**Background**

Contract assemblers of small electrical goods glue housings, coils and boards with hot melt, one operator to a cell. The operator now waits while each piece is glued. These firms want a benchtop four-axis dispensing machine with two work platforms, so that one piece is loaded while the other is glued. They buy on price and an acceptance trial, and keep their present fixtures and cartridges.

**Goals**

- Glue anywhere on pieces up to 200 mm front to back, 150 mm across and 80 mm high with their fixture, up to 10 kg on each platform.
- Leave 150 mm between the piece being loaded and the nozzle's line.
- Travel at 300 mm/s on every axis and repeat within ±0.1 mm.
- Carry 5 kg of extra tooling at the nozzle.
- Hold glue at 130 °C in the cartridge and up to 200 °C at the nozzle.
- Works cost below 4,500 dollars at 300 machines a year.

**Constraints**

- Fixtures bolt down with M5 on a 25 mm grid.
- The cartridge holds 55 ml, is 25.4 mm outside and 22.6 mm in the bore, and is driven by air at up to 0.7 MPa.
- Supplies: 220 V through an IEC C14 inlet, 350 W; air at 0.4 to 0.7 MPa through a 6 mm hose.
- Bench space 900 mm wide and 800 mm deep; mass up to 75 kg.
- Two shifts a day for five years in a dry hall, where glue strings and loose screws fall on the machine.
- Electrics to IEC 60204-1. After a stop or power loss the head may drop 3 mm at most. Buyers guard the cell themselves.
- The maker is a general machine builder that cuts, folds, welds, machines, paints, wires and assembles. Its suppliers cast, forge, mould, extrude, harden, plate, wind springs, cut gears, make circuit boards and stock motion parts.

**Design reasoning**

**What the loading cycle asks of the travels**

A 200 mm piece must pass wholly under the nozzle, then stand 150 mm clear of it. That takes 350 mm front to back; I give each platform 400. The platforms stand 294 mm apart, so two 150 mm pieces span 444 mm, and the crosswise travel is 504. The vertical travel is 100 mm, of which 91 lie above the platforms.

A loaded platform moves about 11 kg. The head is estimated at 4 kg, so the vertical axis lifts 9 kg with extra tooling. Carriage and lift drive add 3.4 kg, which makes 12.4 kg crosswise.

**Moving platforms under a fixed bridge**

A travelling bridge over two fixed platforms would have to move the beam as well: about 2,120 mm² of aluminium over 669 mm is 3.8 kg before rails and end drives. It would also sweep over the piece being loaded. An indexing table for two 200 by 150 mm pieces with a 150 mm gap needs a swing of √(550² + 150²) = 570 mm, and still needs three axes above it. So each platform gets its own slide, and the bridge stands still.

**Belts on the level, a screw for the lift**

The three level axes share one drive: a 57 mm stepper of 1.2 N m, a 20-tooth pulley and a 15 mm belt of 3 mm pitch. One turn gives 60 mm, so 300 mm/s needs only 300 rpm. A ramp of 2 m/s² takes 12.4 × 2 = 25 N against 60 N rated. Ball screws of 10 mm lead would need 1,800 rpm and cost more on three long axes, and whether ±0.1 mm calls for them is to be tested. The cost aim also rules out servos and encoders; each axis homes on an optical sensor.

A belt alone would let the head fall. The lift has a 12 mm ball screw of 10 mm lead, driven 1:1 by a 42 mm stepper with a spring-applied brake. The load is 9 × 9.81 = 88 N, or 106 N on a 2 m/s² ramp, against 120 N rated; friction and the rotor's inertia have still to be added. The 0.5 N m brake holds 2π × 0.5 / 0.01 = 314 N. In line, motor and brake would stand 85 mm above the screw; folded back, they hang over the beam.

Two shifts a day call for ball guides. A 10 kg load at a platform's side edge puts 100 × (88 + 34) / 68 = 179 N on one block rated 6.37 kN. On the lift, 88 N hanging 86 mm in front of the screw puts 88 × 86 / 36 = 210 N on a block rated 2.84 kN.

**A frame squared by dowels**

A 12 mm aluminium base plate carries three 15 mm ribs and two 15 mm uprights. In steel the base plate alone would weigh 40 kg instead of 14, and the machine would pass 75 kg. The ribs carry the platform beds. Dowels set beds, ribs, uprights and beam to one another.

The beam is a hollow extrusion, 102.6 mm high and 36 deep at its rail seats. As a simple span it sags 122 × 669³ / (48 × 69,000 × 2.3 million) = 0.005 mm under the moving mass.

Falling glue and screws decide the saddle's shape: it passes under both lips of a closed cover and rises outside it to the platform.

**Glue at 200 °C beside ball guides**

Air pressure alone could push the glue, but the flow would stop only once the cartridge had vented. A needle valve shuts at the nozzle instead. Air at 0.4 MPa lifts its 16 mm piston with 77 N against a 49 N spring, and the spring shuts it.

The aluminium manifold stands 6 mm off its plate on ceramic spacers. If it runs 150 K hotter than the plate, it grows 23.5 × 10⁻⁶ × 100 × 150 = 0.35 mm between its fixed dowel and its farthest screw. The M4 screws therefore pass through 5 mm holes, which leave 0.5 mm. The air cylinder stands on 2 mm mica washers. A stainless feed block joins manifold and cartridge, as aluminium there would carry too much heat.

At 0.7 MPa the cartridge pushes its cap up with 0.7 × 401 ≈ 280 N. A 450 N toggle clamp holds it, and swings aside to change the cartridge. Its rubber tip is squeezed 0.6 mm cold and some 0.4 mm more as the cartridge heats; that force must still be worked out against the 450 N.

**Processes for three hundred a year**

Platform beds (600 a year) and beam cores (300) repay two extrusion dies; only rail seats, pockets and holes are then machined. Covers are laser-cut and mostly folded, with no press tools. Plates, saddles and blocks are mostly milled from 6061 aluminium, and most valve parts are turned. Castings would need patterns and still need machining on every locating face.

Motors, rails, belts, ball screw, bearings, supplies, drivers, heaters, regulators and clamp are bought.

**Power, stop and moving leads**

Three 50 W heaters in the manifold and one on the barrel make 200 W. Brake, valves, fan and board add about 20 W, which leaves 130 W for motors and supply losses.

The stop button opens a contactor in the motor supply and cuts heaters, air valve and brake, while the controller stays alive. It also cuts a solenoid valve under the deck, which then vents the cartridge; with the hand valve alone, up to 0.7 MPa would stay on the hot glue after a stop. Control panel, shell and rear panel each have their own earth wire.

Leads and air tubes climb a covered channel in the left upright, run behind the beam, and reach the carriage through a drag chain and the head through a conduit. The cartridge's air tube runs beside the conduit.

**Building and opening it**

The base comes first: feet, ribs, uprights, electrics, then the platform axes. Beam and lift are built on the bench and hung from the front; the head follows in smaller units. The crosswise belt is tightened from outside through the left upright, the platforms' belts from the front with platforms and covers off. The shell goes on late: its bed slots are open behind and no lead passes through it, so it slides off forward after six screws and an earth screw.

**Check against the brief**

- *Piece size:* met, save in recesses more than 10 mm deep, where the nozzle's nut meets the piece, and from 16 mm the manifold, which reaches 30 mm to the left. The buyers must say which recesses count, as a longer nozzle eats into the 11 mm left over an 80 mm piece. The nozzle covers 242 mm front to back and 184 mm across, each centred on a platform, and clears 91 mm at its highest.
- *Loading gap:* met; 179 mm behind a 200 mm piece.
- *10 kg a platform:* met with the load centred front to back; 179 N on the worst block, and about 37 MPa in the saddle, whose swing of ±18.5 MPa, even trebled at a notch, stays under the alloy's 95 MPa or so in fatigue. Off centre, the moment on the blocks is to be tested.
- *5 kg at the nozzle:* to be tested. Extra tooling bolts to three M5 holes in the head plate's right edge, 25 mm apart like those for the fixtures; tooling with other holes needs an adapter plate. Hung 50 mm beside the edge, its 49 N pull the top screw with 49 × 50 / 50 = 49 N, which is little for M5. The drive can lift it and the brake hold it at rest, but the guides' stiffness is unproved.
- *300 mm/s:* met by calculation on the level axes with a 2 m/s² ramp. To be tested on the lift, whose motor turns at 1,800 rpm.
- *±0.1 mm:* to be tested, with belts and no encoders.
- *Glue temperatures:* to be tested. The barrel's phenolic holders work near their long-term limit.
- *Fixtures, cartridge, mains and air connections:* met in size, with M5 every 25 mm, a 26 mm chamber, a C14 inlet and a 6 mm fitting. The grid spans 75 by 100 mm; if the buyers' fixtures have holes farther apart, the platform must grow.
- *350 W:* to be tested as a mean over the cycle.
- *Bench space:* met; under 780 by 690 mm of the 900 by 800, with hook, knobs, loops and the head at its ends.
- *75 kg:* met on an estimate of 65 kg; to be weighed.
- *Five years of two shifts, and falling dirt:* to be tested. Covers and block wipers are the only seals.
- *IEC 60204-1:* to be tested, the control panel's earth above all.
- *3 mm drop:* to be tested from rest; if the brake sets in the estimated 18 ms, even free fall gives ½ × 9.81 × 0.018² = 1.6 mm, and stopping adds 1.6 × 88 / (314 − 88) = 0.6 mm. Missed when the head is already moving down at 300 mm/s, as it runs 300 × 0.018 + 1.6 = 7.0 mm before the brake sets. It needs a stronger brake that sets well within the 10 ms in which 300 mm/s uses up the 3 mm, its torque and setting time worked out with the rotor's inertia. Whether one can be bought must still be checked, as a slower descent would miss 300 mm/s.
- *Cost:* not costed. Shared belt drives, steppers without encoders, two extrusions and folded covers serve it.

Two weak spots can't stay. The brake sits on the motor, so a broken lift belt frees the head; both must sit in line with the screw, without a belt, which costs the 85 mm of height and a coupling's length, and hood and conduit have to be laid out anew around them. The clamp can be opened on a cartridge under pressure, as it is while the machine runs; a lock must keep the clamp shut while pressure lasts. How the cartridge's air is to hold that lock, and where it fits beside the swinging clamp, has still to be worked out.

Two more points stay open. Over a platform only the controller keeps the nozzle from the last 9 mm of travel; the post under the lift's lower buffer must grow by that and the buffer's give. A full platform's inertia is some 35 times the rotor's, so sharp ramps would lose steps; the controller must cap them at a value tested with full platforms.

**Before head and hot cartridge are safe**

The model that follows has neither the stronger, faster brake, nor motor and brake in line with the screw, nor the clamp's lock, nor the longer buffer post. All four hold up its release.

design.py (build123d, millimetres) builds the pieces and their assembly, and ends with product, the parts list, where each made piece names the folder of its shop programs. Its other words: bodies: what moves as one, the first standing still; joins: how the copies of a body hold; joints: a tree, each at 0 in the pose drawn; stops: copies that meet at the end of a range; couples: gears, screws, belts and cables; springs: their two ends; cables: drawn only; order: each copy with the way it comes from, and how far; show: about six seconds of the product at work; slings: cloth or cord fast to two bodies; carries: the load of its use; yearly: how many are made in a year; spec: the ratings, loads, sizes and flows of such a product; drives: what moves each axis; tools: tool points with their payload. Part 1 of 5:

FILE: design.py
"""Four-axis dual-platform hot-melt dispensing machine.

x runs from the control panel to the back (the machine's Y axes), y from right to left (its X axis).
"""
import math
from functools import cache

from build123d import *


# ---------------------------------------------------------------- standards
UP, DOWN, BACK, FRONT, LEFT, RIGHT = (0, 0, 1), (0, 0, -1), (1, 0, 0), (-1, 0, 0), (0, 1, 0), (0, -1, 0)
BOTH = (1, -1)
CUT = Mode.SUBTRACT
PITCH = {3: 0.5, 4: 0.7, 5: 0.8, 6: 1, 8: 1.25}  # ISO 261
CLEARANCE = {3: 3.4, 4: 4.5, 5: 5.5, 6: 6.6, 8: 9}  # ISO 273
COUNTERBORE = {3: 6.5, 4: 8, 5: 10, 6: 11}
CAP_HEAD = {3: 5.5, 4: 7, 5: 8.5, 6: 10, 8: 13}  # ISO 4762
HEX_KEY = {3: 2.5, 4: 3, 5: 4, 6: 5, 8: 6}
CLINCH = {3: (4.2, 6.3, 1.5), 4: (5.4, 7.9, 2)}  # self-clinching nuts: hole, body, height
G18, G18_PITCH = 9.728, 0.907  # ISO 228 G1/8
DRILL_POINT, LEAD_IN = 118, 0.3
DOWEL, DOWEL_TIGHT, DOWEL_SLIP = 5, 4.98, 5.03  # ISO 2338 m6, and its reamers
DOWEL_IN = 7  # how deep a frame dowel is pressed in
CONE_WASHER = (4.3, 9, 1)  # DIN 6796 M4, drawn flat
SHOULDER_SCREWS = {5: (4, 8, 9, 4), 10: (8, 13, 16, 7)}  # ISO 7379 pattern: thread, its length, head, its height
STOUT, STIFF, HEAVY, LIGHT, THIN = 3, 2, 1.5, 1.2, 1  # sheet for the brackets, the Y covers, the base, the other covers, the guards


def grid(xs, ys):
    return [(x, y) for x in xs for y in ys]


def row(middle, pitch, count):
    return [middle + (k - (count - 1) / 2) * pitch for k in range(count)]


def about(width, middle=0):
    return middle - width / 2, middle + width / 2


# ---------------------------------------------------------------- base; datum: the bench under the middle of the nose
WIDTH, DEPTH, SKIRT, DECK = 720, 602, 10, 110
NOSE_ANGLE, NOSE_R = 14, 6.5
NOSE = (DECK - SKIRT) * math.tan(math.radians(NOSE_ANGLE))
SLOPE = math.cos(math.radians(NOSE_ANGLE))
WINDOW_W, WINDOW_DROP = 634, 20.5
SHELL_SCREWS, SHELL_SCREW_Z = row(277, 214, 3), 17
FOOT_H, FLOOR, PLATE_FRONT = 12, 24, 10  # feet and base plate
FEET = grid((80, 545), about(540))
CEILING = DECK - HEAVY
RIBS, RIB_T, RIB_SCREWS = row(315, 185, 3), 15, (-338, -147, 147, 338)
RIB_WINDOWS, RIB_WINDOW_Z = [(-320, -215), (-85, 85), (215, 320)], (46, 92)
UPRIGHT_X, UPRIGHT_T, UPRIGHT_STEP = 520, 15, 268
SPAN = WIDTH - 2 * UPRIGHT_T
BEAM_TOP, BEAM_H, BEAM_BACK = 371, 105, 615
SHOE_T, SHOE_BOLTS = 27, (533, 589)
SHOE_SCREWS, SHOE_DOWELS = grid((532, 590), (54, 98)), [(532, 76), (590, 76)]
SHOE_PIN = sum(SHOE_BOLTS) / 2
FRAME_DOWELS = grid(RIBS, [0]) + grid([SHOE_PIN], about(SPAN - SHOE_T))  # they set the Y beds square to the bridge
DUCT_X, DUCT_Z, DUCT_DEEP, DUCT_MOUTH = (547, 581), (40, 345), 10, 98  # harness channel
DUCT_SCREWS = grid((539, 586), (34, 140, 240)) + [(548, 353), (586, 353)]
HOOK_X, HOOK_Z, HOOK_H, HOOK_OUT, HOOK_LIP, HOOK_SCREWS = (527, 597), 255, 12, 33, 10, row(563, 31, 2)
PANEL_W, PANEL_LIP, PANEL_POST_H = 686, 24, 80
PANEL_POSTS, PANEL_SCREWS, PANEL_EARTH = grid([42], (-333, -70, 70, 333)), grid([18], row(0, 200, 4)), (40, -247)
CONTROL_Z = 60
GREEN_BUTTONS = [(282, CONTROL_Z), (-265, CONTROL_Z), *grid((-171, -201), about(36, CONTROL_Z))]
RED_BUTTON, STOP_BUTTON, ROCKER = (-229, CONTROL_Z), (0, CONTROL_Z), (-300, CONTROL_Z - 2)
REGULATORS = grid((212, 136), [CONTROL_Z])
BUTTON_HOLE, REGULATOR_HOLE, ROCKER_HOLE = 16.2, 26.4, (28, 11)
REAR = DEPTH - HEAVY
REAR_SCREWS = grid(row(0, 200, 4), [18]) + grid(about(SPAN - SHOE_T), [87])
REAR_Z, INLET_Y, PENDANT_Y, AIR_Y, FAN_PITCH = 62, -270, -60, 250, 50
INLET_HOLE, INLET_PITCH = (27.5, 32), 40  # IEC 60320 C14
SUPPLIES, SUPPLY_HOLES = grid([408], (-225, 225)), grid(about(50), about(150))
DRIVERS, DRIVER_HOLES = grid([222], (-170, -280, 170, 280)), grid(about(112), [0])
BOARD_AT, BOARD_SIZE, BOARD_T, BOARD_LIFT = (222, 0), (130, 170), 1.6, 10
BOARD_HOLES = grid(about(120), row(0, 80, 3))
BOARD_PLUGS = {"Y2": (-38, -76), "Y1": (-18, -76), "Y2 home": (5, -76), "X": (-45, 76), "Z": (-26, 76), "brake": (-11, 76), "Y1 home": (3, 76), "X home": (18, 76),
               "Z home": (33, 76), "24 V": (57, 66), "relay": (56, -26), "head": (48, -2), "fan": (56, -42), "pendant": (56, -60), "stop": (-56, 30),
               **{f"button {k + 1}": (-56, y) for k, y in enumerate((50, -68, 12, -12, -26, -40, -54))}}
RELAY_AT, STRIP_AT, EARTH_AT, LUG_HOLES = (365, 0), (455, 0), (560, -225), grid([0], about(66))
VENT_AT = (479, 278.5)  # the valve that vents the cartridge at a stop
SHELL_EARTH, REAR_EARTH = (593, 262), (-100, 75)
BOND_AT = [(104, PANEL_EARTH[1]), (560, 190), (570, REAR_EARTH[0])]
AIR_HOLES, TAG_T = grid((85, 100), row(0, 15, 8)), 0.8

# ---------------------------------------------------------------- belt axes; datum: the rail seat, x toward the motor
GAUGE, LAND, CHANNEL_W, CHANNEL_DEEP = 68, 3, 26, 2.5
RAILS = {15: dict(high=10, waist=12.6, pitch=40, top=16, gap=4, wide=32, across=25),
         12: dict(high=8, waist=10, pitch=25, top=13, gap=3, wide=27, across=20)}  # miniature profile rails
Y_BLOCK, X_BLOCK, Z_BLOCK = (15, 58.8, 43.4, 25), (15, 42.1, 26.7, 20), (12, 34.7, 21.7, 15)  # rail, length, steel, holes
BLOCK_TOP, SHOULDER = RAILS[15]["top"], (GAUGE - 15) / 2
LAND_Y = 20
BELT_PITCH, TEETH, BELT_W, BELT_BACK, BELT_LAND, BELT_TOOTH = 3, 20, 15, 0.8, 0.38, 1.15  # HTD 3M
PULLEY_R = BELT_PITCH * TEETH / (2 * math.pi)
PULLEY_FLANGE, FLANGE_T, PULLEY_Z, PULLEY_H = 23, 1.2, -2, 19
NEMA23 = dict(side=56.4, long=56, pitch=47.14, pilot=38.1, boss=1.6, shaft=8, out=21)
NEMA17 = dict(side=42.3, long=60, pitch=31, pilot=22, boss=2, shaft=5, out=24)
MOTOR_SEAT, MOTOR_ROOM = -4.5, 60
FORK_X, FORK_W, FORK_Z, FORK_ROOT, FORK_LOCK, TAKE_UP = (-30, 6), 25, (-6, 22), -13, -23, 2
FORK_GUIDE, WAVE_GAP = (5, 20), 0.7  # the shoulder on which the fork slides, and the room for its wave washer
FORK_TAIL = FORK_Z[0] + FORK_GUIDE[1] - WAVE_GAP
HUB_D, HUB_OUT, HUB_PLAY, IDLER_PIN_L = 7, 0.5, 0.1, 26
TENSION_SCREWS = grid(about(15), [10])
CLAMP_L, JAW_BACK, JAW_FACE, BACKING_Y = 24, -5.5, round(PULLEY_R - BELT_LAND, 1), (round(PULLEY_R + BELT_BACK, 1), 14.8)
JAW_GROOVES, GROOVE_R, GROOVE_DEEP = row(0, BELT_PITCH, 8), 0.9, 1.2  # the tooth's form, 0.1 narrower than its root
TONGUE_Y, TONGUE_TOP, HEEL_Z = 3.5, 22.5, 21
CLAMP_SCREWS, JAW_SCREWS = grid(about(12), [17.8]), grid(about(16), [-1.5])
BEARING_688, BEARING_708 = (8, 10.6, 16, 5), (8, 12, 22, 7)  # bore, inner ring, outside, width
BUFFER_D, BUFFER_L, SHORT_BUFFER = 10, 10, 6
SENSOR_HOLES, LEAD_HOLE, PLUG_HOLE = grid([7], about(7)), 8, 11

# ---------------------------------------------------------------- Y axes
Y_APART, Y_SEAT, Y_TRAVEL, Y_HOME, Y_POSE = 294, 107, 400, 527, (194, 527)
BED_X, BED_W, BED_T, BED_LIP = (58, 593), 100, 15, 6
Y_RAIL_L, Y_RAIL_MID, Y_IDLER, Y_BELT = 480, 330, 98, 990
Y_MOTOR = Y_IDLER + (Y_BELT - BELT_PITCH * TEETH) / 2
COVER_X, COVER_W, COVER_TOP, COVER_R, COVER_LIP, LIP = 54, 122, 26, 3, 10, 7
FRONT_BLOCK, REAR_BLOCK = (COVER_X + STIFF, 72), (582, DEPTH - STIFF)
BED_DOWELS, BED_SLOT = grid((RIBS[-1], RIBS[0]), [0]), -5.5
END_BLOCK_SCREWS, END_SCREW_SEAT = grid((64, 588), about(76)), 12
COVER_SCREW, COVER_TAB_SCREWS = (63, 14), grid(about(20), [12])
Y_BUFFER, Y_BUFFER_POST = (-LAND_Y, 17), 15
SADDLE_L, SADDLE_W, CHEEK_T, SADDLE_LOW, SADDLE_T, CHEEK_TOP = 60, 148, 10, 7, 6.5, 29
CHEEK_Y = (SADDLE_W - CHEEK_T) / 2
PLATFORM, PLATFORM_SCREWS = (120, 176, 8), grid(about(32), about(2 * CHEEK_Y))
PLATFORM_GRID, PLATFORM_DOWELS = grid(row(0, 25, 4), row(0, 25, 5)), grid([0], about(2 * CHEEK_Y))
FLAG_Z, FLAG_OFFSET, FLAG_PITCH, Y_SENSOR = 16, 6, 7, 574
Y_SENSOR_OUT = CHEEK_Y + FLAG_OFFSET - THIN / 2
MOUNT_X, MOUNT_Y, MOUNT_T, MOUNT_LEAD = (560, 600), (BED_W / 2, 82), 14, 593  # the sensor's seat on the bed
MOUNT_Z, MOUNT_SCREWS = LAND - MOUNT_T / 2, (565, 575)

# ---------------------------------------------------------------- X axis
X_SEAT, X_TRAVEL, X_POSE = 552, 504, 33  # travels are from buffer to buffer
X_MID = 15  # the travel lies to the left, as the nozzle lies to the right of the carriage
END_T = 10
BETWEEN_ENDS = SPAN - 2 * END_T
CORE_L, CORE_H, CORE_DEEP, CORE_WEB, CORE_WALL = BETWEEN_ENDS - 1, BEAM_H - 2 * LIGHT, 36, 12, 5
PAD_L, PAD_T, PAD_EDGE, PAD_Y, PAD_SCREW, PAD_DOWEL = 24, 10, 34, 44, 17, 7  # the core's back lies on two pads of each end plate
CORE_SCREWS, CORE_DOWELS = grid(about(BETWEEN_ENDS - 2 * PAD_SCREW), about(2 * PAD_Y)), grid(about(BETWEEN_ENDS - 2 * PAD_DOWEL), [-PAD_Y])
CORE_SLOT, BRIDGE_SLOT, BRIDGE_SINK = 7 - CORE_DEEP, 8.5, 6.3
BRIDGE_SCREWS, BRIDGE_DOWELS = grid(about(80), (17, -53)), grid((28, -28), [23])
HARNESS_WINDOW = about(52), (-56, -38)
X_RAIL_L, X_MOTOR, X_BELT = 600, 304.5, 1275
X_IDLER = X_MOTOR - (X_BELT - BELT_PITCH * TEETH) / 2
BEAM_FACE, BEAM_REAR = X_SEAT - UPRIGHT_X, X_SEAT - BEAM_BACK
BEAM_EAR, BEAM_EAR_SCREW, BEAM_REAR_SCREWS = 17, 7, about(60)
X_BLOCKS, CARRIAGE_T, CARRIAGE_H, CARRIAGE_PAD = about(44), 8, 131, 11.5
X_BUFFER, X_SENSOR, X_LEAD_HOLE = (-LAND_Y, 22), -320, (-326, 34)
X_FLAG_SCREWS = grid(about(FLAG_PITCH, -28), [32])
CHAIN_X, CHAIN_W, CHAIN_H, CHAIN_PITCH, CHAIN_BEND, CHAIN_LINKS = 580, 28, 17, 24, -172, (10, 5, 8)
CHAIN_RISE = CHAIN_PITCH / math.sin(math.pi / 2 / CHAIN_LINKS[1])
CHAIN_ANCHOR = [CHAIN_BEND + CHAIN_LINKS[0] * CHAIN_PITCH + d for d in (6, 14)]
BEAM_GROMMET, GROMMET_HOLE = (600, 175), (32, 18)

# ---------------------------------------------------------------- Z unit; datum: the middle of its lower rear edge
Z_BACK, Z_BOTTOM, Z_W, Z_DEEP, Z_RANGE = 518, 253, 76, 50, (-74, 26)
X_BUFFER_POSTS = [(BETWEEN_ENDS - X_TRAVEL - Z_W) // 2 - BUFFER_L - s * X_MID for s in BOTH]
Z_IN, Z_FRONT = Z_W - 2 * LIGHT, LIGHT - Z_DEEP
Z_PLATE_T, Z_FOOT_H, Z_TOP = 10, 28, (218, 234)
Z_MOUNT_Z = (6, CARRIAGE_H - 6)
Z_MOUNT_SCREWS, Z_FOOT_SCREWS, Z_TOP_SCREWS = grid(about(28), Z_MOUNT_Z), grid(about(42), [14]), (-28, -6, 24)
Z_FOOT_DOWELS, Z_TOP_DOWELS = grid((10, -10), [16]), grid([-Z_PLATE_T / 2], (15, -15))
Z_RAIL_SEAT, Z_RAIL_Y, Z_RAIL_L, Z_RAIL_MID, Z_BLOCK_SINK = 1 - Z_PLATE_T, -21, 175, 129.5, 6.5
Z_SADDLE_MID, Z_BLOCKS, Z_CHEEK_T, Z_CHEEK_X, Z_SADDLE_FACE = 156, about(36), 8, (-60, -34.5), -41.5
Z_SADDLE_W = Z_W + 2 + 2 * Z_CHEEK_T
SCREW_AT, SCREW_D, SCREW_END, LEAD, NUT_D, Z_BUFFER, Z_BUFFER_POST = (-26.5, 15), 12, 6, 10, 24, (-32, Z_RAIL_Y), 14
NUT_SCREWS = grid(about(32 / math.sqrt(2), SCREW_AT[0]), about(32 / math.sqrt(2), SCREW_AT[1]))
RETAINER, RETAINER_T, RETAINER_PITCH, RETAINER_Z = 32, 3, 24, Z_TOP[1] + 0.3  # it bears on the outer rings alone
SCREW_SHOULDER = RETAINER_Z - 2 * BEARING_708[3]
Z_BELT, Z_BELT_W, Z_PULLEY_Z = 168, 9, 241  # the belt slips on over the motor's pulley, which has no upper flange
Z_CENTRES = (Z_BELT - BELT_PITCH * TEETH) / 2
Z_BELT_ANGLE = -math.degrees(math.asin(SCREW_AT[1] / Z_CENTRES))
Z_MOTOR_X, Z_MOTOR_SEAT = SCREW_AT[0] + Z_CENTRES * math.cos(math.radians(Z_BELT_ANGLE)), 228
HOOD_X, HOOD_POST_H, HOOD_BROW, HOOD_H = (-59, 80), 28, 43, 125
HOOD_TOP = Z_TOP[1] + HOOD_POST_H + LIGHT
GLAND_REACH, GLAND_PITCH, GLAND_H = 27, 24, 30
HOOD_POSTS, HOOD_GROMMET, Z_LEAD_HOLE, TUBE_HOLE = [(-44, -30), *grid([70], about(GLAND_PITCH))], (15, 203), (62.5, 3), (64.5, 201.5)
Z_SLOT = -33
Z_SIDE_SCREWS = [(-27, 4.5), (-5, 13), (-5, 120), (-13, 227)]
Z_EAR_SCREWS = [(-43, 4.5), (-40, 11), (-40, 22)]
Z_BROW_SCREWS = grid(about(40), [226])
CHAIN_SCREWS = grid(about(14, CHAIN_X - Z_BACK), [-24])
CHAIN_SPACER_T = Z_BOTTOM + Z_TOP[0] - BEAM_TOP - CHAIN_H - CHAIN_RISE
Z_FLAG_SCREWS = about(10, 18)

# ---------------------------------------------------------------- head; datum: the nozzle's tip
NOZZLE_AT = (406, 5, 209)
HEAD_X, HEAD_TOP, HEAD_SCREW_Z = (42, 52), 272, (201, 218)
HEAD_SCREW_Y = about(Z_SADDLE_W - Z_CHEEK_T, X_POSE - NOZZLE_AT[1])
HEAD_DOWELS, VALVE_PLATE_DOWELS, MANIFOLD_DOWELS = grid(HEAD_SCREW_Y, [180]), grid([11], (62, 160)), grid([25], (44, 115))
HEAD_GLAND_Y, SOLENOID_AT, SOLENOID_PITCH, SOLENOID_PORTS = 111, (98, 212), 24, 9
VENT_SCREWS = grid(VENT_AT[:1], about(SOLENOID_PITCH, VENT_AT[1]))
TOOL_HOLES = grid([sum(HEAD_X) / 2], row(110, 25, 3))  # for the buyers' extra tooling
HEAD_TERMINALS, TERMINAL_PITCH = (120, 222), 54
SOLENOID_SCREWS, TERMINAL_SCREWS = [grid([y], about(pitch, z)) for (y, z), pitch in ((SOLENOID_AT, SOLENOID_PITCH), (HEAD_TERMINALS, TERMINAL_PITCH))]
VALVE_PLATE_X, VALVE_PLATE_TOP, VALVE_PLATE_SCREWS = 22, 193, grid((-6, 28), (62, 160))
GUARD_X, GUARD_Y, GUARD_Z, GUARD_HIGH = (-18, 30), (-19, 50), (28, 88), 108
GUARD_SCREWS, MESH_D, MESH_PITCH = (grid([26], (45, 74)), grid([26], (92, 103))), 2.5, 5  # right, left
MANIFOLD_X, MANIFOLD_Y, MANIFOLD_TOP = (-14, 16), (-15, 45), 153
MANIFOLD_SCREWS, WASHER_SEAT = [(14, 35), (38, 35), (38, 143)], (9.5, 5.2)
MANIFOLD_HOLE = 5  # wide, so that the hot manifold can grow past its screws
HEAT_GAP, SIDE_GAP = 2, 5  # air under the cylinder and beside it
STEM_BORE, STEM_BORE_Y = 15, -0.4  # the valve goes in 0.8 off its seat, clear of the port's O-ring
CUTOUT_Z, HEATER_Z, PROBE_Z = 43, row(63, 8, 3), 80
HEATER_SCREWS = grid([MANIFOLD_Y[1] - 3], HEATER_Z)
RISER_Y, INLET_Z, FEED_Z, PASSAGE, PORT_SCREWS, PORT_SEAT = 28, 101, 132, 4, about(16), (9, 1.2)  # glue passages
VALVE, VALVE_Z, STEM_D, STEM_END, STEM_THREAD = (24, 22), (88, 122), 14, 15, 12
VALVE_SCREW_Z, TIE_SCREWS = 95, grid(about(17), about(15))
CYLINDER_H, CYLINDER_BORE, CYLINDER_FLOOR, AIR_PORT, CYLINDER_CAP_T, SPRING_SEAT = 43, 16, 13, 22, 6, 1
CYLINDER_Z, NUT_BOSS, STROKE_SCREW_L = VALVE_Z[1] + HEAT_GAP, (10, 3.5), 25  # the boss lifts the lock nut over the tie screws
NEEDLE_D, NEEDLE_TIP, NEEDLE_L, LIFT = 3.175, 13.6, 144, 1.5  # 1/8 inch
SEAL_BORE, SEAL_L, SEAL_Z, SEAL_POCKET = 12, 26, 108, (6.3, 3)
PISTON_Z, PISTON_H, PISTON_BOSS, SPRING = 149, 7, 2, dict(wire=1.4, outer=12, coils=4, free=17.5, fitted=12)  # 39 N shut, 49 N open
LEDGE_BORE, PISTON_DROP = 13, 2  # with the nozzle off, a ledge stops the piston before its ring reaches the air port
NEEDLE_SHOULDER, NEEDLE_SPIGOT = PISTON_Z - NEEDLE_TIP, 2.52
BARREL_Y, FEED_BLOCK_Z, FEED_BLOCK_END = 75, (123, 151), 87
NECK_Z, NECK_D, NECK_PROBE_Z = 140, 22, 171
PROBE_TIP, PROBE_SEAT = 4, 0.15
BARREL_BASE_Z, BARREL_CLAMP_Z, RING_D, RING_T, RING_NOSE, RING_TAIL = 179, 274, 42, 16, 26, 11
RING_SCREWS = grid([33], about(8, RING_T / 2))
CHAMBER_D, CHAMBER_WALL, CHAMBER_Z, FOIL_Z = 30, 2, (185, 357), (200, 348)
CHAMBER_L = CHAMBER_Z[1] - CHAMBER_Z[0]
CHAMBER_LEAD, CHAMBER_LEAD_ANGLE, CHAMBER_TIP_R, CHAMBER_BLEND_R = 3, 15, 0.5, 2  # ISO 3601-2 lead-in for the guard's spacer ring
SLEEVE_D, SLEEVE_Z, SLEEVE_WRAP, SLEEVE_HOLE, SLEEVE_COLUMNS, SLEEVE_ROWS = 36, (193, 357), 357, 4.5, 12, row(84, 10, 16)
BARREL_PROBE_Z = BARREL_CLAMP_Z + RING_T / 2
CARTRIDGE_D, CARTRIDGE_BORE, CAP_Z, CAP_D, CAP_H, CAP_PORT = 25.4, 22.6, 360, 36, 20, 10  # 55 ml syringe barrel
CAP_SPOT, CAP_RECESS = (17, 2.2), (17.5, 2.5)  # ISO 1179-1 spot face; the shut toggle stands in the recess and cannot swing
POST_X, POST_W, POST_Z, POST_SCREWS, POST_SINK = (27, HEAD_X[0]), 14, (175, 410), (209, 236, 263), 4.2
CLAMP_BLOCK_X, CLAMP_BLOCK_Z, TOGGLE_W, TOGGLE_SCREWS = 13, (411, 466), 25, grid(about(17), (434, 450))
PLUNGER_D, PLUNGER_TOP, PLUNGER_GUIDE = 9.5, 446, (406, 428)
PLUNGER_STROKE, PLUNGER_PLAY, PLUNGER_TANG = 16, 0.1, (6, 14)
TIP_D, TIP_H, TIP_SQUEEZE = 16, 5, 0.6  # the rubber tip presses on the cap, and gives as the hot cartridge grows
CAP_FLOOR = CAP_Z + CAP_H - CAP_RECESS[1]
TIP_Z = CAP_FLOOR - TIP_SQUEEZE
SWING_X, SWING_TOP, SWING_ANGLE, SWING_STOP = 34, 457, 70, (POST_W + DOWEL) / 2  # the clamp swings aside to let the cartridge out
PIVOT, THRUST_T = (10, 60), 1
PIVOT_SEAT = SWING_TOP + THRUST_T - PIVOT[1]
SWING_PIN = (SWING_X - SWING_STOP * math.tan(math.radians(SWING_ANGLE / 2)), -SWING_STOP)
SOCKET_Z, SOCKET_SEAT, SOCKET_SCREWS = 232, 41.5, grid([32], (175, 186))


# ================================================================ features
def block(x, y, z, mode=Mode.ADD):
    with Locations((min(x), min(y), min(z))):
        Box(abs(x[1] - x[0]), abs(y[1] - y[0]), abs(z[1] - z[0]), align=Align.MIN, mode=mode)


def rod(d, length, at=(0, 0, 0), way=UP, mode=Mode.ADD):
    with Locations(Plane(at, z_dir=way)):
        Cylinder(d / 2, length, align=(Align.CENTER, Align.CENTER, Align.MIN), mode=mode)


def hexagon(flats, length, z=0, mode=Mode.ADD):
    with BuildSketch(Plane.XY.offset(z)) as s:
        RegularPolygon(flats / 2, 6, major_radius=False)
    extrude(s.sketch, length, mode=mode)


def prism(sketch, axis, span, mode=Mode.ADD):
    """A sketch in (y, z), (x, z) or (x, y), extruded over a span of the third axis."""
    plane, way = {"x": (Plane.YZ.offset(span[0]), BACK), "y": (Plane.XZ.offset(-span[0]), LEFT), "z": (Plane.XY.offset(span[0]), UP)}[axis]
    extrude(plane * sketch, span[1] - span[0], dir=way, mode=mode)


def outline(*corners):
    """A closed outline; a corner's third number is its radius."""
    ring = [c[:2] for c in corners]
    if sum(a[0] * b[1] - a[1] * b[0] for a, b in zip(ring, ring[1:] + ring[:1])) < 0:
        ring.reverse()
    with BuildSketch() as s:
        Polygon(*ring, align=None)
        for x, y, radius in [c for c in corners if len(c) > 2 and c[2]]:
            fillet(s.vertices().sort_by_distance((x, y, 0))[0], radius)
    return s.sketch


def patch(x, y, radius=0):
    return outline((x[0], y[0], radius), (x[1], y[0], radius), (x[1], y[1], radius), (x[0], y[1], radius))


def symmetric(*half):
    return outline(*half, *[(-c[0], *c[1:]) for c in reversed(half)])


def pierce(d, points):
    with Locations(*points):
        Circle(d / 2, mode=CUT)


def turned(*profile, mode=Mode.ADD):
    """A revolve about z of (diameter, height) corners."""
    revolve(Plane.XZ * outline(*[(d / 2, z) for d, z in profile]), Axis.Z, mode=mode)


def groove(root, z, width):
    revolve(Plane.XZ * patch((root / 2, root), (z, z + width)), Axis.Z, mode=CUT)


def on_x(x, points):
    return [(x, y, z) for y, z in points]


def on_y(y, points):
    return [(x, y, z) for x, z in points]


def on_z(z, points):
    return [(x, y, z) for x, y in points]


def around(centres, offsets):
    return [(x + u, y + v) for x, y in centres for u, v in offsets]


def drilled(p, d, points, way, depth, blind=False, sink=None, tap=None, ream=False, flat=False):
    """Holes from points along a way, entered in the piece's hole table. sink: (diameter, depth); tap: (size, pitch, depth)."""
    if not hasattr(p, "holes"):
        p.holes, p.blank = [], p.part
    steps = ([sink] if sink else []) + ([(tap[0], tap[2])] if tap else [])
    steps += [(d, depth)] if not steps or steps[-1][1] < depth else []
    section, top = [(0, 0, 0)], 0
    for size, bottom in steps:
        section += [(size / 2, 0, top), (size / 2, 0, bottom)]
        top = bottom
    if ream and d >= 8:
        section[1:2] = [(d / 2 + LEAD_IN, 0, 0), (d / 2, 0, LEAD_IN)]
    point = d / 2 / math.tan(math.radians(DRILL_POINT / 2)) if blind and not flat else 0
    tool = Solid.revolve(Face(Wire.make_polygon(section + [(0, 0, depth + point)])), 360, Axis.Z)
    with Locations(*[Plane(at, z_dir=way) for at in points]):
        add(tool, mode=CUT)
    p.holes += [dict(at=at, way=way, d=d, depth=depth, blind=blind or flat, sink=sink, tap=tap, ream=ream, flat=flat) for at in points]


def tapped(p, size, points, way, depth, blind=True, pitch=None, runout=3):
    pitch = pitch or PITCH[size]
    drilled(p, round(size - pitch + 0.01, 1), points, way, depth + blind * runout * pitch, blind, tap=(size, pitch, depth))


def cleared(p, size, points, way, depth, sink=0):
    drilled(p, CLEARANCE[size], points, way, depth, sink=(COUNTERBORE[size], sink) if sink else None)


def dowel_slot(hole, slot):
    """The second dowel of a pair stands in a slot that points to the first."""
    with BuildSketch() as s:
        with Locations(slot):
            SlotCenterToCenter(2, DOWEL_SLIP, rotation=math.degrees(math.atan2(slot[1] - hole[1], slot[0] - hole[0])))
    return s.sketch


def pinned(p, points, way):
    """Blind holes that frame dowels are pressed into."""
    drilled(p, DOWEL_TIGHT, points, way, DOWEL_IN + 0.5, blind=True, ream=True)


def located(p, points, way, depth=10):
    """Blind holes that slip over frame dowels."""
    drilled(p, DOWEL_SLIP, points, way, depth, blind=True, ream=True)


def finished(p):
    """The piece, with its hole table and its shape before drilling."""
    piece = p.part
    piece.holes, piece.blank = getattr(p, "holes", []), getattr(p, "blank", None)
    return piece


def k_factor(t, r):
    return 0.38 if r <= t else 0.43 if r <= 3 * t else 0.5


def allowance(t, r, angle):
    return math.radians(abs(angle)) * (r + k_factor(t, r) * t)


def deduction(t, r=None, angle=90):
    """What a bend takes from the sum of its two outside lengths."""
    r = r or t
    return 2 * (r + t) * math.tan(math.radians(angle / 2)) - allowance(t, r, angle)


def folded(flat, t, bends=(), base=(0, 0)):
    """Sheet metal from its flat. A bend is (from, to, angle, radius); the face round base stays put."""
    zones, blank = [], flat.face()
    for a, b, angle, r in bends:
        a, b, wide = Vector(a), Vector(b), allowance(t, r, angle)
        across = (b - a).normalized().cross(Vector(UP))
        half = across * wide / 2
        zones.append((Face(Wire.make_polygon([a + half, b + half, b - half, a - half])), a, across, wide, angle, r))
    panels = list((Sketch() + blank - [z[0] for z in zones]).faces()) if zones else [blank]
    first = min(panels, key=lambda f: f.distance_to((*base, 0)))
    panels.remove(first)
    walls, todo = [], [(first, Location())]
    for panel, place in todo:
        walls.append(place * Solid.extrude(panel, (0, 0, t)))
        for zone in [z for z in zones if z[0].distance_to(panel) < 1e-4]:
            zones.remove(zone)
            face, a, across, wide, angle, r = zone
            out = across if (a - face.closest_points(panel)[0]).dot(across) > 0 else -across
            along, root = out.cross(Vector(UP)), a - out * wide / 2
            centre = root + Vector(0, 0, t + r if angle > 0 else -r)
            for strip in (Sketch() + blank & face).faces():
                reach = [(Vector(v) - root).dot(along) for v in strip.vertices()]
                c, d = root + along * min(reach), root + along * max(reach)
                section = Face(Wire.make_polygon([c, d, d + Vector(0, 0, t), c + Vector(0, 0, t)]))
                walls.append(place * Solid.revolve(section, abs(angle), Axis(centre, along * math.copysign(1, angle))))
            swing = place * Pos(centre) * Location((0, 0, 0), along, angle) * Pos(-centre - out * wide)
            for child in [f for f in panels if f.distance_to(face) < 1e-4]:
                panels.remove(child)
                todo.append((child, swing))
    with BuildPart() as p:
        add(walls)
    piece = p.part
    piece.sheet = dict(flat=blank, t=t, bends=bends, base=base)
    return piece


# ================================================================ base
def make_base_plate():
    side, notch = WIDTH / 2 - HEAVY, UPRIGHT_X - 8
    half = [(PLATE_FRONT, side), (notch, side), (notch, SPAN / 2, 7), (REAR, SPAN / 2)]
    t = FLOOR - FOOT_H
    with BuildPart() as p:
        prism(outline(*half, *[(c[0], -c[1], *c[2:]) for c in reversed(half)]), "z", (0, t))
        tapped(p, 8, on_z(t, FEET), DOWN, t, blind=False)
        tapped(p, 4, on_z(t, PANEL_POSTS + PANEL_SCREWS + around(DRIVERS, DRIVER_HOLES) + around([RELAY_AT, STRIP_AT], LUG_HOLES) + [EARTH_AT] + BOND_AT), DOWN, t, blind=False)
        tapped(p, 3, on_z(t, around([BOARD_AT], BOARD_HOLES) + VENT_SCREWS), DOWN, t, blind=False)
        cleared(p, 4, on_z(t, around(SUPPLIES, SUPPLY_HOLES)), DOWN, t)
        cleared(p, 6, on_z(t, grid(RIBS, RIB_SCREWS)), DOWN, t)
        cleared(p, 8, on_z(t, grid(SHOE_BOLTS, about(SPAN - SHOE_T))), DOWN, t)
        drilled(p, 9, on_z(t, AIR_HOLES), DOWN, t)
        drilled(p, DOWEL_SLIP, on_z(0, FRAME_DOWELS), UP, t, ream=True)
        for s in BOTH:
            tapped(p, 4, on_y(s * side, grid(SHELL_SCREWS, [SHELL_SCREW_Z - FOOT_H])), (0, -s, 0), 8)
        tapped(p, 4, [(REAR, y, z - FOOT_H) for y, z in REAR_SCREWS if z < FLOOR], FRONT, 8)
    return finished(p)


@cache
def make_cross_rib():
    end, top, seat = WIDTH / 2 - 4, CEILING - FLOOR, Y_SEAT - BED_T - FLOOR
    near, far = about(BED_W + 14, Y_APART / 2)
    nut = SHELL_EARTH[1]
    relief = (nut + 20, top), (nut + 10, top - 3, 6.5), (nut - 10, top - 3, 6.5), (nut - 20, top), (far, top)  # the shell's earth nut passes here
    with BuildPart() as p:
        prism(symmetric((end, 0), (end, top), *relief, (far, seat, 6.5), (near, seat, 6.5), (near, top)), "x", about(RIB_T))
        for window in RIB_WINDOWS:
            prism(patch(window, [z - FLOOR for z in RIB_WINDOW_Z], 12), "x", about(RIB_T), CUT)
        tapped(p, 6, on_z(0, grid([0], RIB_SCREWS)), UP, 12)
        tapped(p, 5, on_z(seat, around(grid([0], about(Y_APART)), grid([0], about(2 * LAND_Y)))), DOWN, 10)
        pinned(p, [(0, 0, 0)], UP)
        pinned(p, on_z(seat, grid([0], about(Y_APART))), DOWN)
    return finished(p)


@cache
def make_upright_foot():
    with BuildPart() as p:
        block((UPRIGHT_X + 2, REAR), about(SHOE_T), (FLOOR, CEILING - 1))
        prism(patch(DUCT_X, (DUCT_Z[0], DUCT_MOUTH), 7), "y", about(SHOE_T), CUT)
        for y in about(SHOE_T):
            prism(dowel_slot(*SHOE_DOWELS), "y", about(18, y), CUT)
        cleared(p, 6, on_y(SHOE_T / 2, SHOE_SCREWS), RIGHT, SHOE_T)
        drilled(p, DOWEL_SLIP, on_y(SHOE_T / 2, SHOE_DOWELS[:1]), RIGHT, SHOE_T, ream=True)
        tapped(p, 8, on_z(FLOOR, grid(SHOE_BOLTS, [0])), UP, 16)
        pinned(p, [(SHOE_PIN, 0, FLOOR)], UP)
        tapped(p, 4, [(REAR, 0, REAR_SCREWS[-1][1])], FRONT, 8)
    return finished(p)


def on_upright(points):
    """Points of the beam's section as (x, z) on an upright."""
    return [(X_SEAT - z, BEAM_TOP - BEAM_H / 2 + y) for y, z in points]


def upright_outline():
    return outline((UPRIGHT_X, SKIRT), (DEPTH, SKIRT), (DEPTH, UPRIGHT_STEP, 5.5),  # the cutter's radius
                   (BEAM_BACK, UPRIGHT_STEP), (BEAM_BACK, BEAM_TOP), (UPRIGHT_X, BEAM_TOP))


def upright_fixings(p, way):
    tapped(p, 6, on_y(0, SHOE_SCREWS + on_upright(BRIDGE_SCREWS)), way, 10, runout=2)
    drilled(p, DOWEL_TIGHT, on_y(0, SHOE_DOWELS + on_upright(BRIDGE_DOWELS)), way, 10, blind=True, ream=True)


def make_right_upright():
    with BuildPart() as p:
        prism(upright_outline(), "y", (-UPRIGHT_T, 0))
        upright_fixings(p, RIGHT)
        tapped(p, 4, on_y(-UPRIGHT_T, grid(HOOK_SCREWS, [HOOK_Z])), LEFT, 8)
    return finished(p)


def make_left_upright():
    (back, low), (front, high) = on_upright(zip(*HARNESS_WINDOW))
    r = 6
    with BuildPart() as p:
        prism(upright_outline(), "y", (0, UPRIGHT_T))
        duct = outline((DUCT_X[0], DUCT_Z[0], r), (DUCT_X[1], DUCT_Z[0], r), (DUCT_X[1], low, r), (back, low, r), (back, high, r), (DUCT_X[0], high, r))
        prism(duct, "y", (UPRIGHT_T - DUCT_DEEP, UPRIGHT_T), CUT)
        prism(patch(DUCT_X, (DUCT_Z[0], DUCT_MOUTH), r), "y", (0, UPRIGHT_T), CUT)
        prism(patch((front, back), (low, high), r), "y", (0, UPRIGHT_T), CUT)
        upright_fixings(p, LEFT)
        tapped(p, 3, on_y(UPRIGHT_T, DUCT_SCREWS), RIGHT, 6)
        drilled(p, COUNTERBORE[3], on_y(UPRIGHT_T, on_upright(TENSION_SCREWS)), RIGHT, UPRIGHT_T)  # for the screws that tension the X belt
    return finished(p)


def make_harness_cover():
    with BuildSketch() as flat:
        add(outline((533, 28, 3), (592, 28, 3), (592, 282, 3), (612, 282, 3), (612, 359, 3), (533, 359, 3)))
        pierce(CLEARANCE[3], DUCT_SCREWS)
        pierce(5, on_upright(TENSION_SCREWS))  # for the key
    return folded(flat.sketch, LIGHT, base=(560, 200))


def make_pendant_hook():
    half, less = (HOOK_X[1] - HOOK_X[0]) / 2, deduction(STIFF)
    arm = half + HOOK_OUT - less
    with BuildSketch() as flat:
        RectangleRounded(2 * (arm + HOOK_LIP - less), HOOK_H, 2)
        pierce(CLEARANCE[4], [(x - sum(HOOK_X) / 2, 0) for x in HOOK_SCREWS])
    return folded(flat.sketch, STIFF, [((x, -HOOK_H / 2), (x, HOOK_H / 2), 90, STIFF) for x in about(2 * arm - less) + about(2 * half - less)])


def make_base_shell():
    high, lean, end = DECK - SKIRT, 90 - NOSE_ANGLE, UPRIGHT_X - 0.3
    side, brow = WIDTH / 2 - deduction(HEAVY), NOSE + deduction(HEAVY, NOSE_R, lean)
    crease, fold = (NOSE + brow) / 2, (WIDTH / 2 + side) / 2
    before, behind = about(allowance(HEAVY, NOSE_R, lean) + 1, crease)
    inner, chin = WIDTH / 2 - 2 * HEAVY - 0.5, brow - high / SLOPE
    with BuildSketch() as flat:
        add(patch((before, end), about(2 * inner)))
        add(patch((end, DEPTH), about(SPAN - 0.6)))
        add(patch((chin, before), about(WIDTH - 2 * HEAVY - 0.4)))
        for s in BOTH:  # the corner reliefs stay open
            root = side + 2 * HEAVY + 0.3
            add(outline((behind, s * inner), (behind, s * root), (NOSE, s * root), (NOSE - 1.5, s * (side + 6)), (0, s * (side + high)), (end, s * (side + high)), (end, s * inner)))
            pierce(5, grid(SHELL_SCREWS, [s * (side + DECK - SHELL_SCREW_Z)]))
            add(patch((BED_X[0] - 0.5, DEPTH), about(BED_W + 1.5, s * Y_APART / 2)), mode=CUT)  # open behind, so that the shell slides off
            add(patch((MOUNT_X[0] - 1, DEPTH), (s * Y_APART / 2, s * (Y_APART / 2 + MOUNT_Y[1] + 1))), mode=CUT)
        add(patch((chin - 5, brow - WINDOW_DROP), about(WINDOW_W), 1), mode=CUT)
        pierce(CLINCH[4][0], [SHELL_EARTH])
    bends = [((crease, -inner), (crease, inner), -lean, NOSE_R)] + [((behind, s * fold), (end, s * fold), -90, HEAVY) for s in BOTH]
    return folded(flat.sketch, HEAVY, bends, base=(300, 0))


PANEL_LOW, PANEL_HIGH = FOOT_H - HEAVY, FLOOR + PANEL_POST_H + HEAVY


def panel_x(z):
    """The control panel's face at a height."""
    return (z - SKIRT) * math.tan(math.radians(NOSE_ANGLE)) + (HEAVY + 0.3) / SLOPE


def on_panel(points):
    return [(-y, (z - PANEL_LOW) / SLOPE) for y, z in points]


def make_control_panel():
    tall = (PANEL_HIGH - PANEL_LOW) / SLOPE
    below, above = deduction(HEAVY, angle=90 + NOSE_ANGLE), deduction(HEAVY, angle=90 - NOSE_ANGLE)
    with BuildSketch() as flat:
        add(patch(about(PANEL_W), (below - PANEL_LIP, tall - above + PANEL_LIP), 2))
        pierce(BUTTON_HOLE, on_panel(GREEN_BUTTONS + [RED_BUTTON, STOP_BUTTON]))
        pierce(REGULATOR_HOLE, on_panel(REGULATORS))
        with Locations(*on_panel([ROCKER])):
            Rectangle(*reversed(ROCKER_HOLE), mode=CUT)
        pierce(5, [(-y, below - x + panel_x(PANEL_LOW)) for x, y in PANEL_SCREWS])
        pierce(5, [(-y, tall - above + x - panel_x(PANEL_HIGH)) for x, y in PANEL_POSTS])
        pierce(CLINCH[4][0], [(-PANEL_EARTH[1], tall - above + PANEL_EARTH[0] - panel_x(PANEL_HIGH))])
    lines = (below / 2, 90 + NOSE_ANGLE), (tall - above / 2, 90 - NOSE_ANGLE)
    return folded(flat.sketch, HEAVY, [((-PANEL_W / 2, y), (PANEL_W / 2, y), -angle, HEAVY) for y, angle in lines], base=(60, 50))


def make_rear_panel():
    with BuildSketch() as flat:
        add(patch(about(SPAN - 0.6), (SKIRT, CEILING), 1))
        pierce(5, REAR_SCREWS)
        pierce(CLEARANCE[4], grid(about(FAN_PITCH), about(FAN_PITCH, REAR_Z)))
        pierce(CLINCH[3][0], grid(about(INLET_PITCH, INLET_Y), [REAR_Z]))
        pierce(CLINCH[4][0], [REAR_EARTH])
        pierce(BUTTON_HOLE, grid((PENDANT_Y, AIR_Y), [REAR_Z]))
        with Locations((INLET_Y, REAR_Z)):
            RectangleRounded(*INLET_HOLE, 1, mode=CUT)
        for z in row(0, 7, 7):  # the fan's grille
            with Locations((0, REAR_Z + z)):
                SlotOverall(2 * round(math.sqrt(27 ** 2 - z ** 2)), 4, mode=CUT)
    return folded(flat.sketch, HEAVY, base=(100, 50))


def make_controller_board():
    with BuildPart() as p:
        with BuildSketch():
            Rectangle(*BOARD_SIZE)
            pierce(3.2, BOARD_HOLES)
        extrude(amount=BOARD_T)
    return p.part


# ================================================================ pieces shared by the belt axes
def rail_holes(size, length, middle=0):
    pitch = RAILS[size]["pitch"]
    return row(middle, pitch, int((length - 12) // pitch) + 1)


def block_holes(kind):
    return grid(about(kind[3]), about(RAILS[kind[0]]["across"]))


def motor_holes(frame, x=0):
    return grid(about(frame["pitch"], x), about(frame["pitch"]))


def track_face(stock=0):
    """Half of an axis' working face, inward from the rail seat; stock is what the extrusion carries there."""
    return [(SHOULDER + stock, stock), (SHOULDER + stock, LAND), (CHANNEL_W / 2, LAND), (CHANNEL_W / 2, -CHANNEL_DEEP)]


def fork_pocket(idler):
    prism(patch((idler - 60, idler + 14), about(CHANNEL_W), 5.5), "z", (FORK_Z[0], LAND), CUT)


def track_holes(p, rail_xs, motor, idler, wall):
    rod(NEMA23["pilot"] + 0.1, LAND - MOTOR_SEAT, (motor, 0, LAND), DOWN, CUT)
    tapped(p, 3, on_z(0, grid(rail_xs, about(GAUGE))), DOWN, 7.5)
    tapped(p, 4, on_z(LAND, motor_holes(NEMA23, motor)), DOWN, LAND - MOTOR_SEAT, blind=False)
    tapped(p, 4, [(idler + FORK_LOCK, 0, FORK_Z[0])], DOWN, wall + FORK_Z[0], blind=False)


@cache
def make_idler_fork():
    high = FORK_Z[1] - FORK_Z[0]
    with BuildPart() as p:
        block(FORK_X, about(FORK_W), FORK_Z)
        chamfer(p.edges().filter_by(Axis.Z).group_by(Axis.X)[-1], 4)
        block((FORK_ROOT, FORK_X[1]), about(FORK_W), about(PULLEY_H + 2 * (HUB_OUT + HUB_PLAY), BELT_W / 2), CUT)
        block((FORK_X[0], FORK_ROOT - 3), about(FORK_W), (FORK_TAIL, FORK_Z[1]), CUT)
        with BuildSketch(Plane.XY.offset(FORK_Z[0])):
            with Locations((FORK_LOCK, 0)):
                SlotCenterToCenter(2 * TAKE_UP, FORK_GUIDE[0] + 0.2)
        extrude(amount=high, mode=CUT)
        drilled(p, DOWEL_SLIP, [(0, 0, FORK_Z[0])], UP, IDLER_PIN_L + 0.6, flat=True, ream=True)  # the pin slips in from below, and the bed shuts it in
        tapped(p, 3, on_x(FORK_X[0], TENSION_SCREWS), BACK, 11)
    return finished(p)


@cache
def make_belt_jaw():
    with BuildPart() as p:
        block(about(CLAMP_L), (JAW_BACK, JAW_FACE), (0, BLOCK_TOP))
        block(about(CLAMP_L), (TONGUE_Y, JAW_FACE), (0, TONGUE_TOP))
        tapped(p, 3, on_z(BLOCK_TOP, JAW_SCREWS), DOWN, 8)
        tapped(p, 3, on_y(JAW_FACE, CLAMP_SCREWS), RIGHT, JAW_FACE - TONGUE_Y, blind=False)
        with BuildSketch():
            with Locations(*grid(JAW_GROOVES, [JAW_FACE])):
                SlotOverall(2 * GROOVE_DEEP, 2 * GROOVE_R, rotation=90)
        extrude(amount=TONGUE_TOP, mode=CUT)
    return finished(p)


@cache
def make_belt_backing():
    """It rocks on its heel, so that the two screws above the belt press the belt's teeth into the jaw."""
    with BuildPart() as p:
        block(about(CLAMP_L), BACKING_Y, (LAND + 0.5, TONGUE_TOP))
        block(about(CLAMP_L), (JAW_FACE, BACKING_Y[0]), (HEEL_Z, TONGUE_TOP))
        cleared(p, 3, on_y(BACKING_Y[1], CLAMP_SCREWS), RIGHT, BACKING_Y[1] - BACKING_Y[0])
    return finished(p)


def clamp_window(top):
    prism(patch(about(CLAMP_L + 3), (TONGUE_Y - 0.5, BACKING_Y[1] + 2.2), 2.2), "z", (BLOCK_TOP, top), CUT)


# ================================================================ Y axes
def bed_section(stock=0):
    edge, lip = BED_W / 2, BED_W / 2 - BED_LIP - stock
    return symmetric((edge, -BED_T, 1), (edge, LAND, 1), (lip, LAND), (lip, stock), *track_face(stock))

@cache
def make_y_bed():
    with BuildPart() as p:
        prism(bed_section(), "x", BED_X)
        fork_pocket(Y_IDLER)
        prism(patch((Y_MOTOR - MOTOR_ROOM / 2, BED_X[1] + 20), about(MOTOR_ROOM), 6.5), "z", (-BED_T, MOTOR_SEAT), CUT)
        prism(dowel_slot(*BED_DOWELS), "z", (-BED_T, BED_SLOT), CUT)
        track_holes(p, rail_holes(15, Y_RAIL_L, Y_RAIL_MID), Y_MOTOR, Y_IDLER, BED_T)
        located(p, on_z(-BED_T, BED_DOWELS[:1]), UP, BED_T + BED_SLOT)
        cleared(p, 5, on_z(LAND, grid(RIBS, about(2 * LAND_Y))), DOWN, LAND + BED_T, sink=6)
        tapped(p, 4, on_z(0, END_BLOCK_SCREWS), DOWN, 9.5)
        for s in BOTH:
            tapped(p, 4, on_y(s * BED_W / 2, grid(MOUNT_SCREWS, [MOUNT_Z])), (0, -s, 0), 9.5)
    return finished(p)


@cache
def make_y_front_block():
    top, half = COVER_TOP - 2 * STIFF, COVER_W / 2 - STIFF
    with BuildPart() as p:
        block((FRONT_BLOCK[0] + 0.5, FRONT_BLOCK[1]), about(2 * half), (LAND, top))
        prism(patch((Y_IDLER + FORK_X[0] - 3, 90), about(FORK_W + 5), 4.5), "z", (LAND, top), CUT)
        cleared(p, 4, on_z(top, END_BLOCK_SCREWS[:2]), DOWN, top - LAND, sink=top - END_SCREW_SEAT)
        cleared(p, 3, on_x(FRONT_BLOCK[0] + 0.5, TENSION_SCREWS), BACK, 8.5, sink=3.5)
        tapped(p, 4, on_x(FRONT_BLOCK[1], [Y_BUFFER]), FRONT, 8)
        for s in BOTH:
            tapped(p, 3, on_y(s * half, [COVER_SCREW]), (0, -s, 0), 7)
    return finished(p)


@cache
def make_y_rear_block():
    top, wide = COVER_TOP - STIFF, BED_W + 10
    with BuildPart() as p:
        block(REAR_BLOCK, about(wide), (LAND, top))
        block((REAR_BLOCK[1] - 2.5, REAR_BLOCK[1]), about(wide), (top - 2.5, top), CUT)  # clears the cover's bend
        cleared(p, 4, on_z(top, END_BLOCK_SCREWS[2:]), DOWN, top - LAND, sink=top - END_SCREW_SEAT)
        tapped(p, 4, on_x(REAR_BLOCK[0], [Y_BUFFER]), BACK, 8)
        tapped(p, 3, on_x(REAR_BLOCK[1], COVER_TAB_SCREWS), FRONT, 7)
    return finished(p)


@cache
def make_y_cover():
    less, drop = deduction(STIFF), COVER_TOP - LAND - 0.5
    nose, tail, side = COVER_X + deduction(STIFF, COVER_R), DEPTH - less, COVER_W / 2 - less
    crease, inner = (COVER_X + nose) / 2, COVER_W / 2 - 2 * STIFF - 0.3
    before, behind = about(allowance(STIFF, COVER_R, 90) + 0.6, crease)
    with BuildSketch() as flat:
        add(patch((behind, DEPTH), about(2 * (side + COVER_LIP))))
        add(patch((before, behind), about(2 * inner)))
        add(patch((nose - drop, before), about(COVER_W - 2 * STIFF - 0.4)))
        add(patch((DEPTH - 6, DEPTH), about(55)), mode=CUT)
        add(patch((DEPTH - 6, tail + 18), about(50)))  # rear tab
        for s in BOTH:
            add(patch((COVER_X + 0.3, FRONT_BLOCK[1] - 1), (s * (side + 2 * STIFF + 0.3), s * (side + drop))))
        pierce(3.6, grid([COVER_SCREW[0]], about(2 * (side + COVER_TOP - COVER_SCREW[1]))))
        pierce(3.6, [(tail + COVER_TOP - z, y) for y, z in COVER_TAB_SCREWS])
    bends = [((behind, y), (DEPTH, y), -90, STIFF) for y in about(COVER_W - less)]
    bends += [((crease, -inner), (crease, inner), -90, COVER_R), ((DEPTH - less / 2, -25), (DEPTH - less / 2, 25), -90, STIFF)]
    return folded(flat.sketch, STIFF, bends, base=(300, 0))


@cache
def make_y_sensor_mount():
    """Turned over, it serves the other bed."""
    top = MOUNT_T / 2
    with BuildPart() as p:
        block(MOUNT_X, MOUNT_Y, about(MOUNT_T))
        tapped(p, 3, on_z(top, around([(Y_SENSOR, Y_SENSOR_OUT)], SENSOR_HOLES)), DOWN, MOUNT_T, blind=False)
        drilled(p, PLUG_HOLE, [(MOUNT_LEAD, Y_SENSOR_OUT, top)], DOWN, MOUNT_T)
        cleared(p, 4, on_y(MOUNT_Y[0], grid(MOUNT_SCREWS, [0])), LEFT, MOUNT_Y[1] - MOUNT_Y[0])
    return finished(p)


Y_BLOCK_SCREWS = around(grid([0], about(GAUGE)), block_holes(Y_BLOCK))


@cache
def make_y_saddle():
    top, edge, cheek, web = BLOCK_TOP + SADDLE_T, SADDLE_W / 2, SADDLE_W / 2 - CHEEK_T, (BED_W / 2 + 1, COVER_W / 2 - 4)
    gutter = COVER_TOP - COVER_LIP - 2
    with BuildPart() as p:
        section = symmetric((web[0], BLOCK_TOP), (web[0], SADDLE_LOW), (edge, SADDLE_LOW), (edge, CHEEK_TOP), (cheek, CHEEK_TOP), (cheek, gutter), (web[1], gutter), (web[1], top))
        prism(section, "x", about(SADDLE_L))
        for end in (-13, 19):  # room for the pulleys' flanges and the fork while the buffers give
            prism(patch((end, math.copysign(SADDLE_L, end)), about(FORK_W + 2), 11), "z", (BLOCK_TOP, BLOCK_TOP + 1.5), CUT)
        prism(patch((-SADDLE_L, -18.5), about(FORK_W + 2), 6.5), "z", (BLOCK_TOP, top), CUT)
        clamp_window(top)
        cleared(p, 3, on_z(top, Y_BLOCK_SCREWS + JAW_SCREWS), DOWN, SADDLE_T, sink=3.5)
        tapped(p, 5, on_z(CHEEK_TOP, PLATFORM_SCREWS), DOWN, 11)
        drilled(p, DOWEL_TIGHT, on_z(CHEEK_TOP, PLATFORM_DOWELS), DOWN, 11, blind=True, ream=True)
        tapped(p, 3, on_x(SADDLE_L / 2, grid(about(2 * CHEEK_Y), about(FLAG_PITCH, FLAG_Z))), FRONT, 6)
        tapped(p, 3, on_x(-SADDLE_L / 2, grid(about(2 * CHEEK_Y), [FLAG_Z])), BACK, 6)
    return finished(p)


@cache
def make_platform():
    long, wide, t = PLATFORM
    with BuildPart() as p:
        with BuildSketch():
            RectangleRounded(long, wide, 4)
        extrude(amount=t)
        prism(dowel_slot(*PLATFORM_DOWELS), "z", (0, t), CUT)
        cleared(p, 5, on_z(t, PLATFORM_SCREWS), DOWN, t, sink=5.2)
        drilled(p, DOWEL_SLIP, on_z(t, PLATFORM_DOWELS[:1]), DOWN, t, ream=True)
        tapped(p, 5, on_z(t, PLATFORM_GRID), DOWN, t, blind=False)
    return finished(p)


@cache
def make_y_flag():
    less = deduction(THIN)
    with BuildSketch() as flat:
        add(patch((-4, FLAG_OFFSET - less + 19), about(14), 1))
        pierce(CLEARANCE[3], grid([0], about(FLAG_PITCH)))
    return folded(flat.sketch, THIN, [((FLAG_OFFSET - less / 2, -7), (FLAG_OFFSET - less / 2, 7), 90, THIN)])


# ================================================================ X axis
def core_section(stock=0):
    edge, back = CORE_H / 2, CORE_WALL - CORE_DEEP
    with BuildSketch() as s:
        add(symmetric((edge, -CORE_DEEP, 1), (edge, stock), *track_face(stock)))
        add(symmetric((37, back, 2), (37, -22, 2), (edge - CORE_WALL, -22, 2), (edge - CORE_WALL, -CORE_WEB, 2)), mode=CUT)
    return s.sketch


def make_beam_core():
    with BuildPart() as p:
        prism(core_section(), "x", about(CORE_L))
        fork_pocket(X_IDLER)
        prism(patch((X_MOTOR - MOTOR_ROOM / 2, CORE_L), about(MOTOR_ROOM), 6.5), "z", (-CORE_DEEP, MOTOR_SEAT), CUT)
        prism(dowel_slot(*CORE_DOWELS), "z", (-CORE_DEEP, CORE_SLOT), CUT)
        track_holes(p, rail_holes(15, X_RAIL_L, -X_MID), X_MOTOR, X_IDLER, CORE_WEB)
        tapped(p, 3, [(X_SENSOR - u, LAND_Y + v, LAND) for u, v in SENSOR_HOLES], DOWN, 6)
        drilled(p, PLUG_HOLE, on_z(0, [X_LEAD_HOLE]), DOWN, CORE_DEEP)
        tapped(p, 3, [(-y, CORE_H / 2, X_SEAT - CHAIN_X) for y in CHAIN_ANCHOR], RIGHT, 6)
        tapped(p, 6, on_z(-CORE_DEEP, CORE_SCREWS), UP, 14, blind=False)
        located(p, on_z(-CORE_DEEP, CORE_DOWELS[:1]), UP, CORE_DEEP + CORE_SLOT)
    return finished(p)


def end_plate_fixings(p, s):
    """s: 1 where the upright lies toward +x."""
    inner, back = -s * END_T / 2, -CORE_DEEP - PAD_T
    for side in BOTH:
        block((inner, inner - s * PAD_L), (side * PAD_EDGE, side * CORE_H / 2), (back, -CORE_DEEP))
    prism(dowel_slot(*BRIDGE_DOWELS), "x", about(2 * BRIDGE_SLOT, -inner), CUT)
    cleared(p, 6, on_z(back, grid([inner - s * PAD_SCREW], about(2 * PAD_Y))), UP, PAD_T)
    drilled(p, DOWEL_TIGHT, [(inner - s * PAD_DOWEL, -PAD_Y, back)], UP, PAD_T, ream=True)
    cleared(p, 6, on_x(inner, BRIDGE_SCREWS), (s, 0, 0), END_T, sink=BRIDGE_SINK)
    drilled(p, DOWEL_SLIP, on_x(-inner, BRIDGE_DOWELS[:1]), (-s, 0, 0), END_T, ream=True)
    tapped(p, 4, on_x(-inner, [X_BUFFER]), (-s, 0, 0), END_T, blind=False)
    tapped(p, 3, on_z(BEAM_REAR + LIGHT, grid([0], BEAM_REAR_SCREWS)), UP, 5.6, runout=2)
    for side in BOTH:
        tapped(p, 3, [(0, side * CORE_H / 2, BEAM_FACE - BEAM_EAR_SCREW)], (0, -side, 0), 6)


def end_plate_outline():
    return patch(about(CORE_H), (BEAM_REAR + LIGHT, BEAM_FACE - LIGHT), 2)


def make_motor_end_plate():
    with BuildPart() as p:
        prism(end_plate_outline(), "x", about(END_T))
        end_plate_fixings(p, 1)
    return finished(p)


def make_idler_end_plate():
    with BuildPart() as p:
        prism(end_plate_outline(), "x", about(END_T))
        prism(patch(*HARNESS_WINDOW, 6), "x", about(END_T), CUT)
        end_plate_fixings(p, -1)
        cleared(p, 3, on_x(-END_T / 2, TENSION_SCREWS), BACK, END_T, sink=4)
    return finished(p)


X_BLOCK_SCREWS = around(grid(X_BLOCKS, about(GAUGE)), block_holes(X_BLOCK))


def make_x_carriage():
    top, pad, edge = BLOCK_TOP + CARRIAGE_T, X_SEAT - Z_BACK, CARRIAGE_H / 2
    with BuildPart() as p:
        prism(symmetric((edge, BLOCK_TOP), (edge, pad), (edge - CARRIAGE_PAD, pad), (edge - CARRIAGE_PAD, top)), "x", about(Z_W))
        prism(patch((-Z_W, -19), about(FORK_W + 2), 6.5), "z", (BLOCK_TOP, top), CUT)  # room for the idler while the buffer gives
        clamp_window(top)
        cleared(p, 3, on_z(top, X_BLOCK_SCREWS + JAW_SCREWS), DOWN, CARRIAGE_T, sink=3.2)
        tapped(p, 3, on_z(top, X_FLAG_SCREWS), DOWN, CARRIAGE_T, blind=False)
        drilled(p, DOWEL_TIGHT, on_z(pad, [(0, z - edge) for z in Z_MOUNT_Z]), DOWN, pad - BLOCK_TOP, ream=True)
        cleared(p, 5, on_z(pad, [(y, z - edge) for y, z in Z_MOUNT_SCREWS]), DOWN, pad - BLOCK_TOP)
    return finished(p)


def make_x_flag():
    less, corner, (tip, root) = deduction(THIN), LAND_Y - THIN / 2, (-56, -45)
    with BuildSketch() as flat:
        add(outline((tip, 37, 1), (-20, 37, 1), (-20, 27, 1), (root, 27), (root, corner + less - 15, 1), (tip, corner + less - 15, 1)))
        pierce(CLEARANCE[3], X_FLAG_SCREWS)
    return folded(flat.sketch, THIN, [((tip, corner + less / 2), (root, corner + less / 2), -90, THIN)], base=(-40, 32))
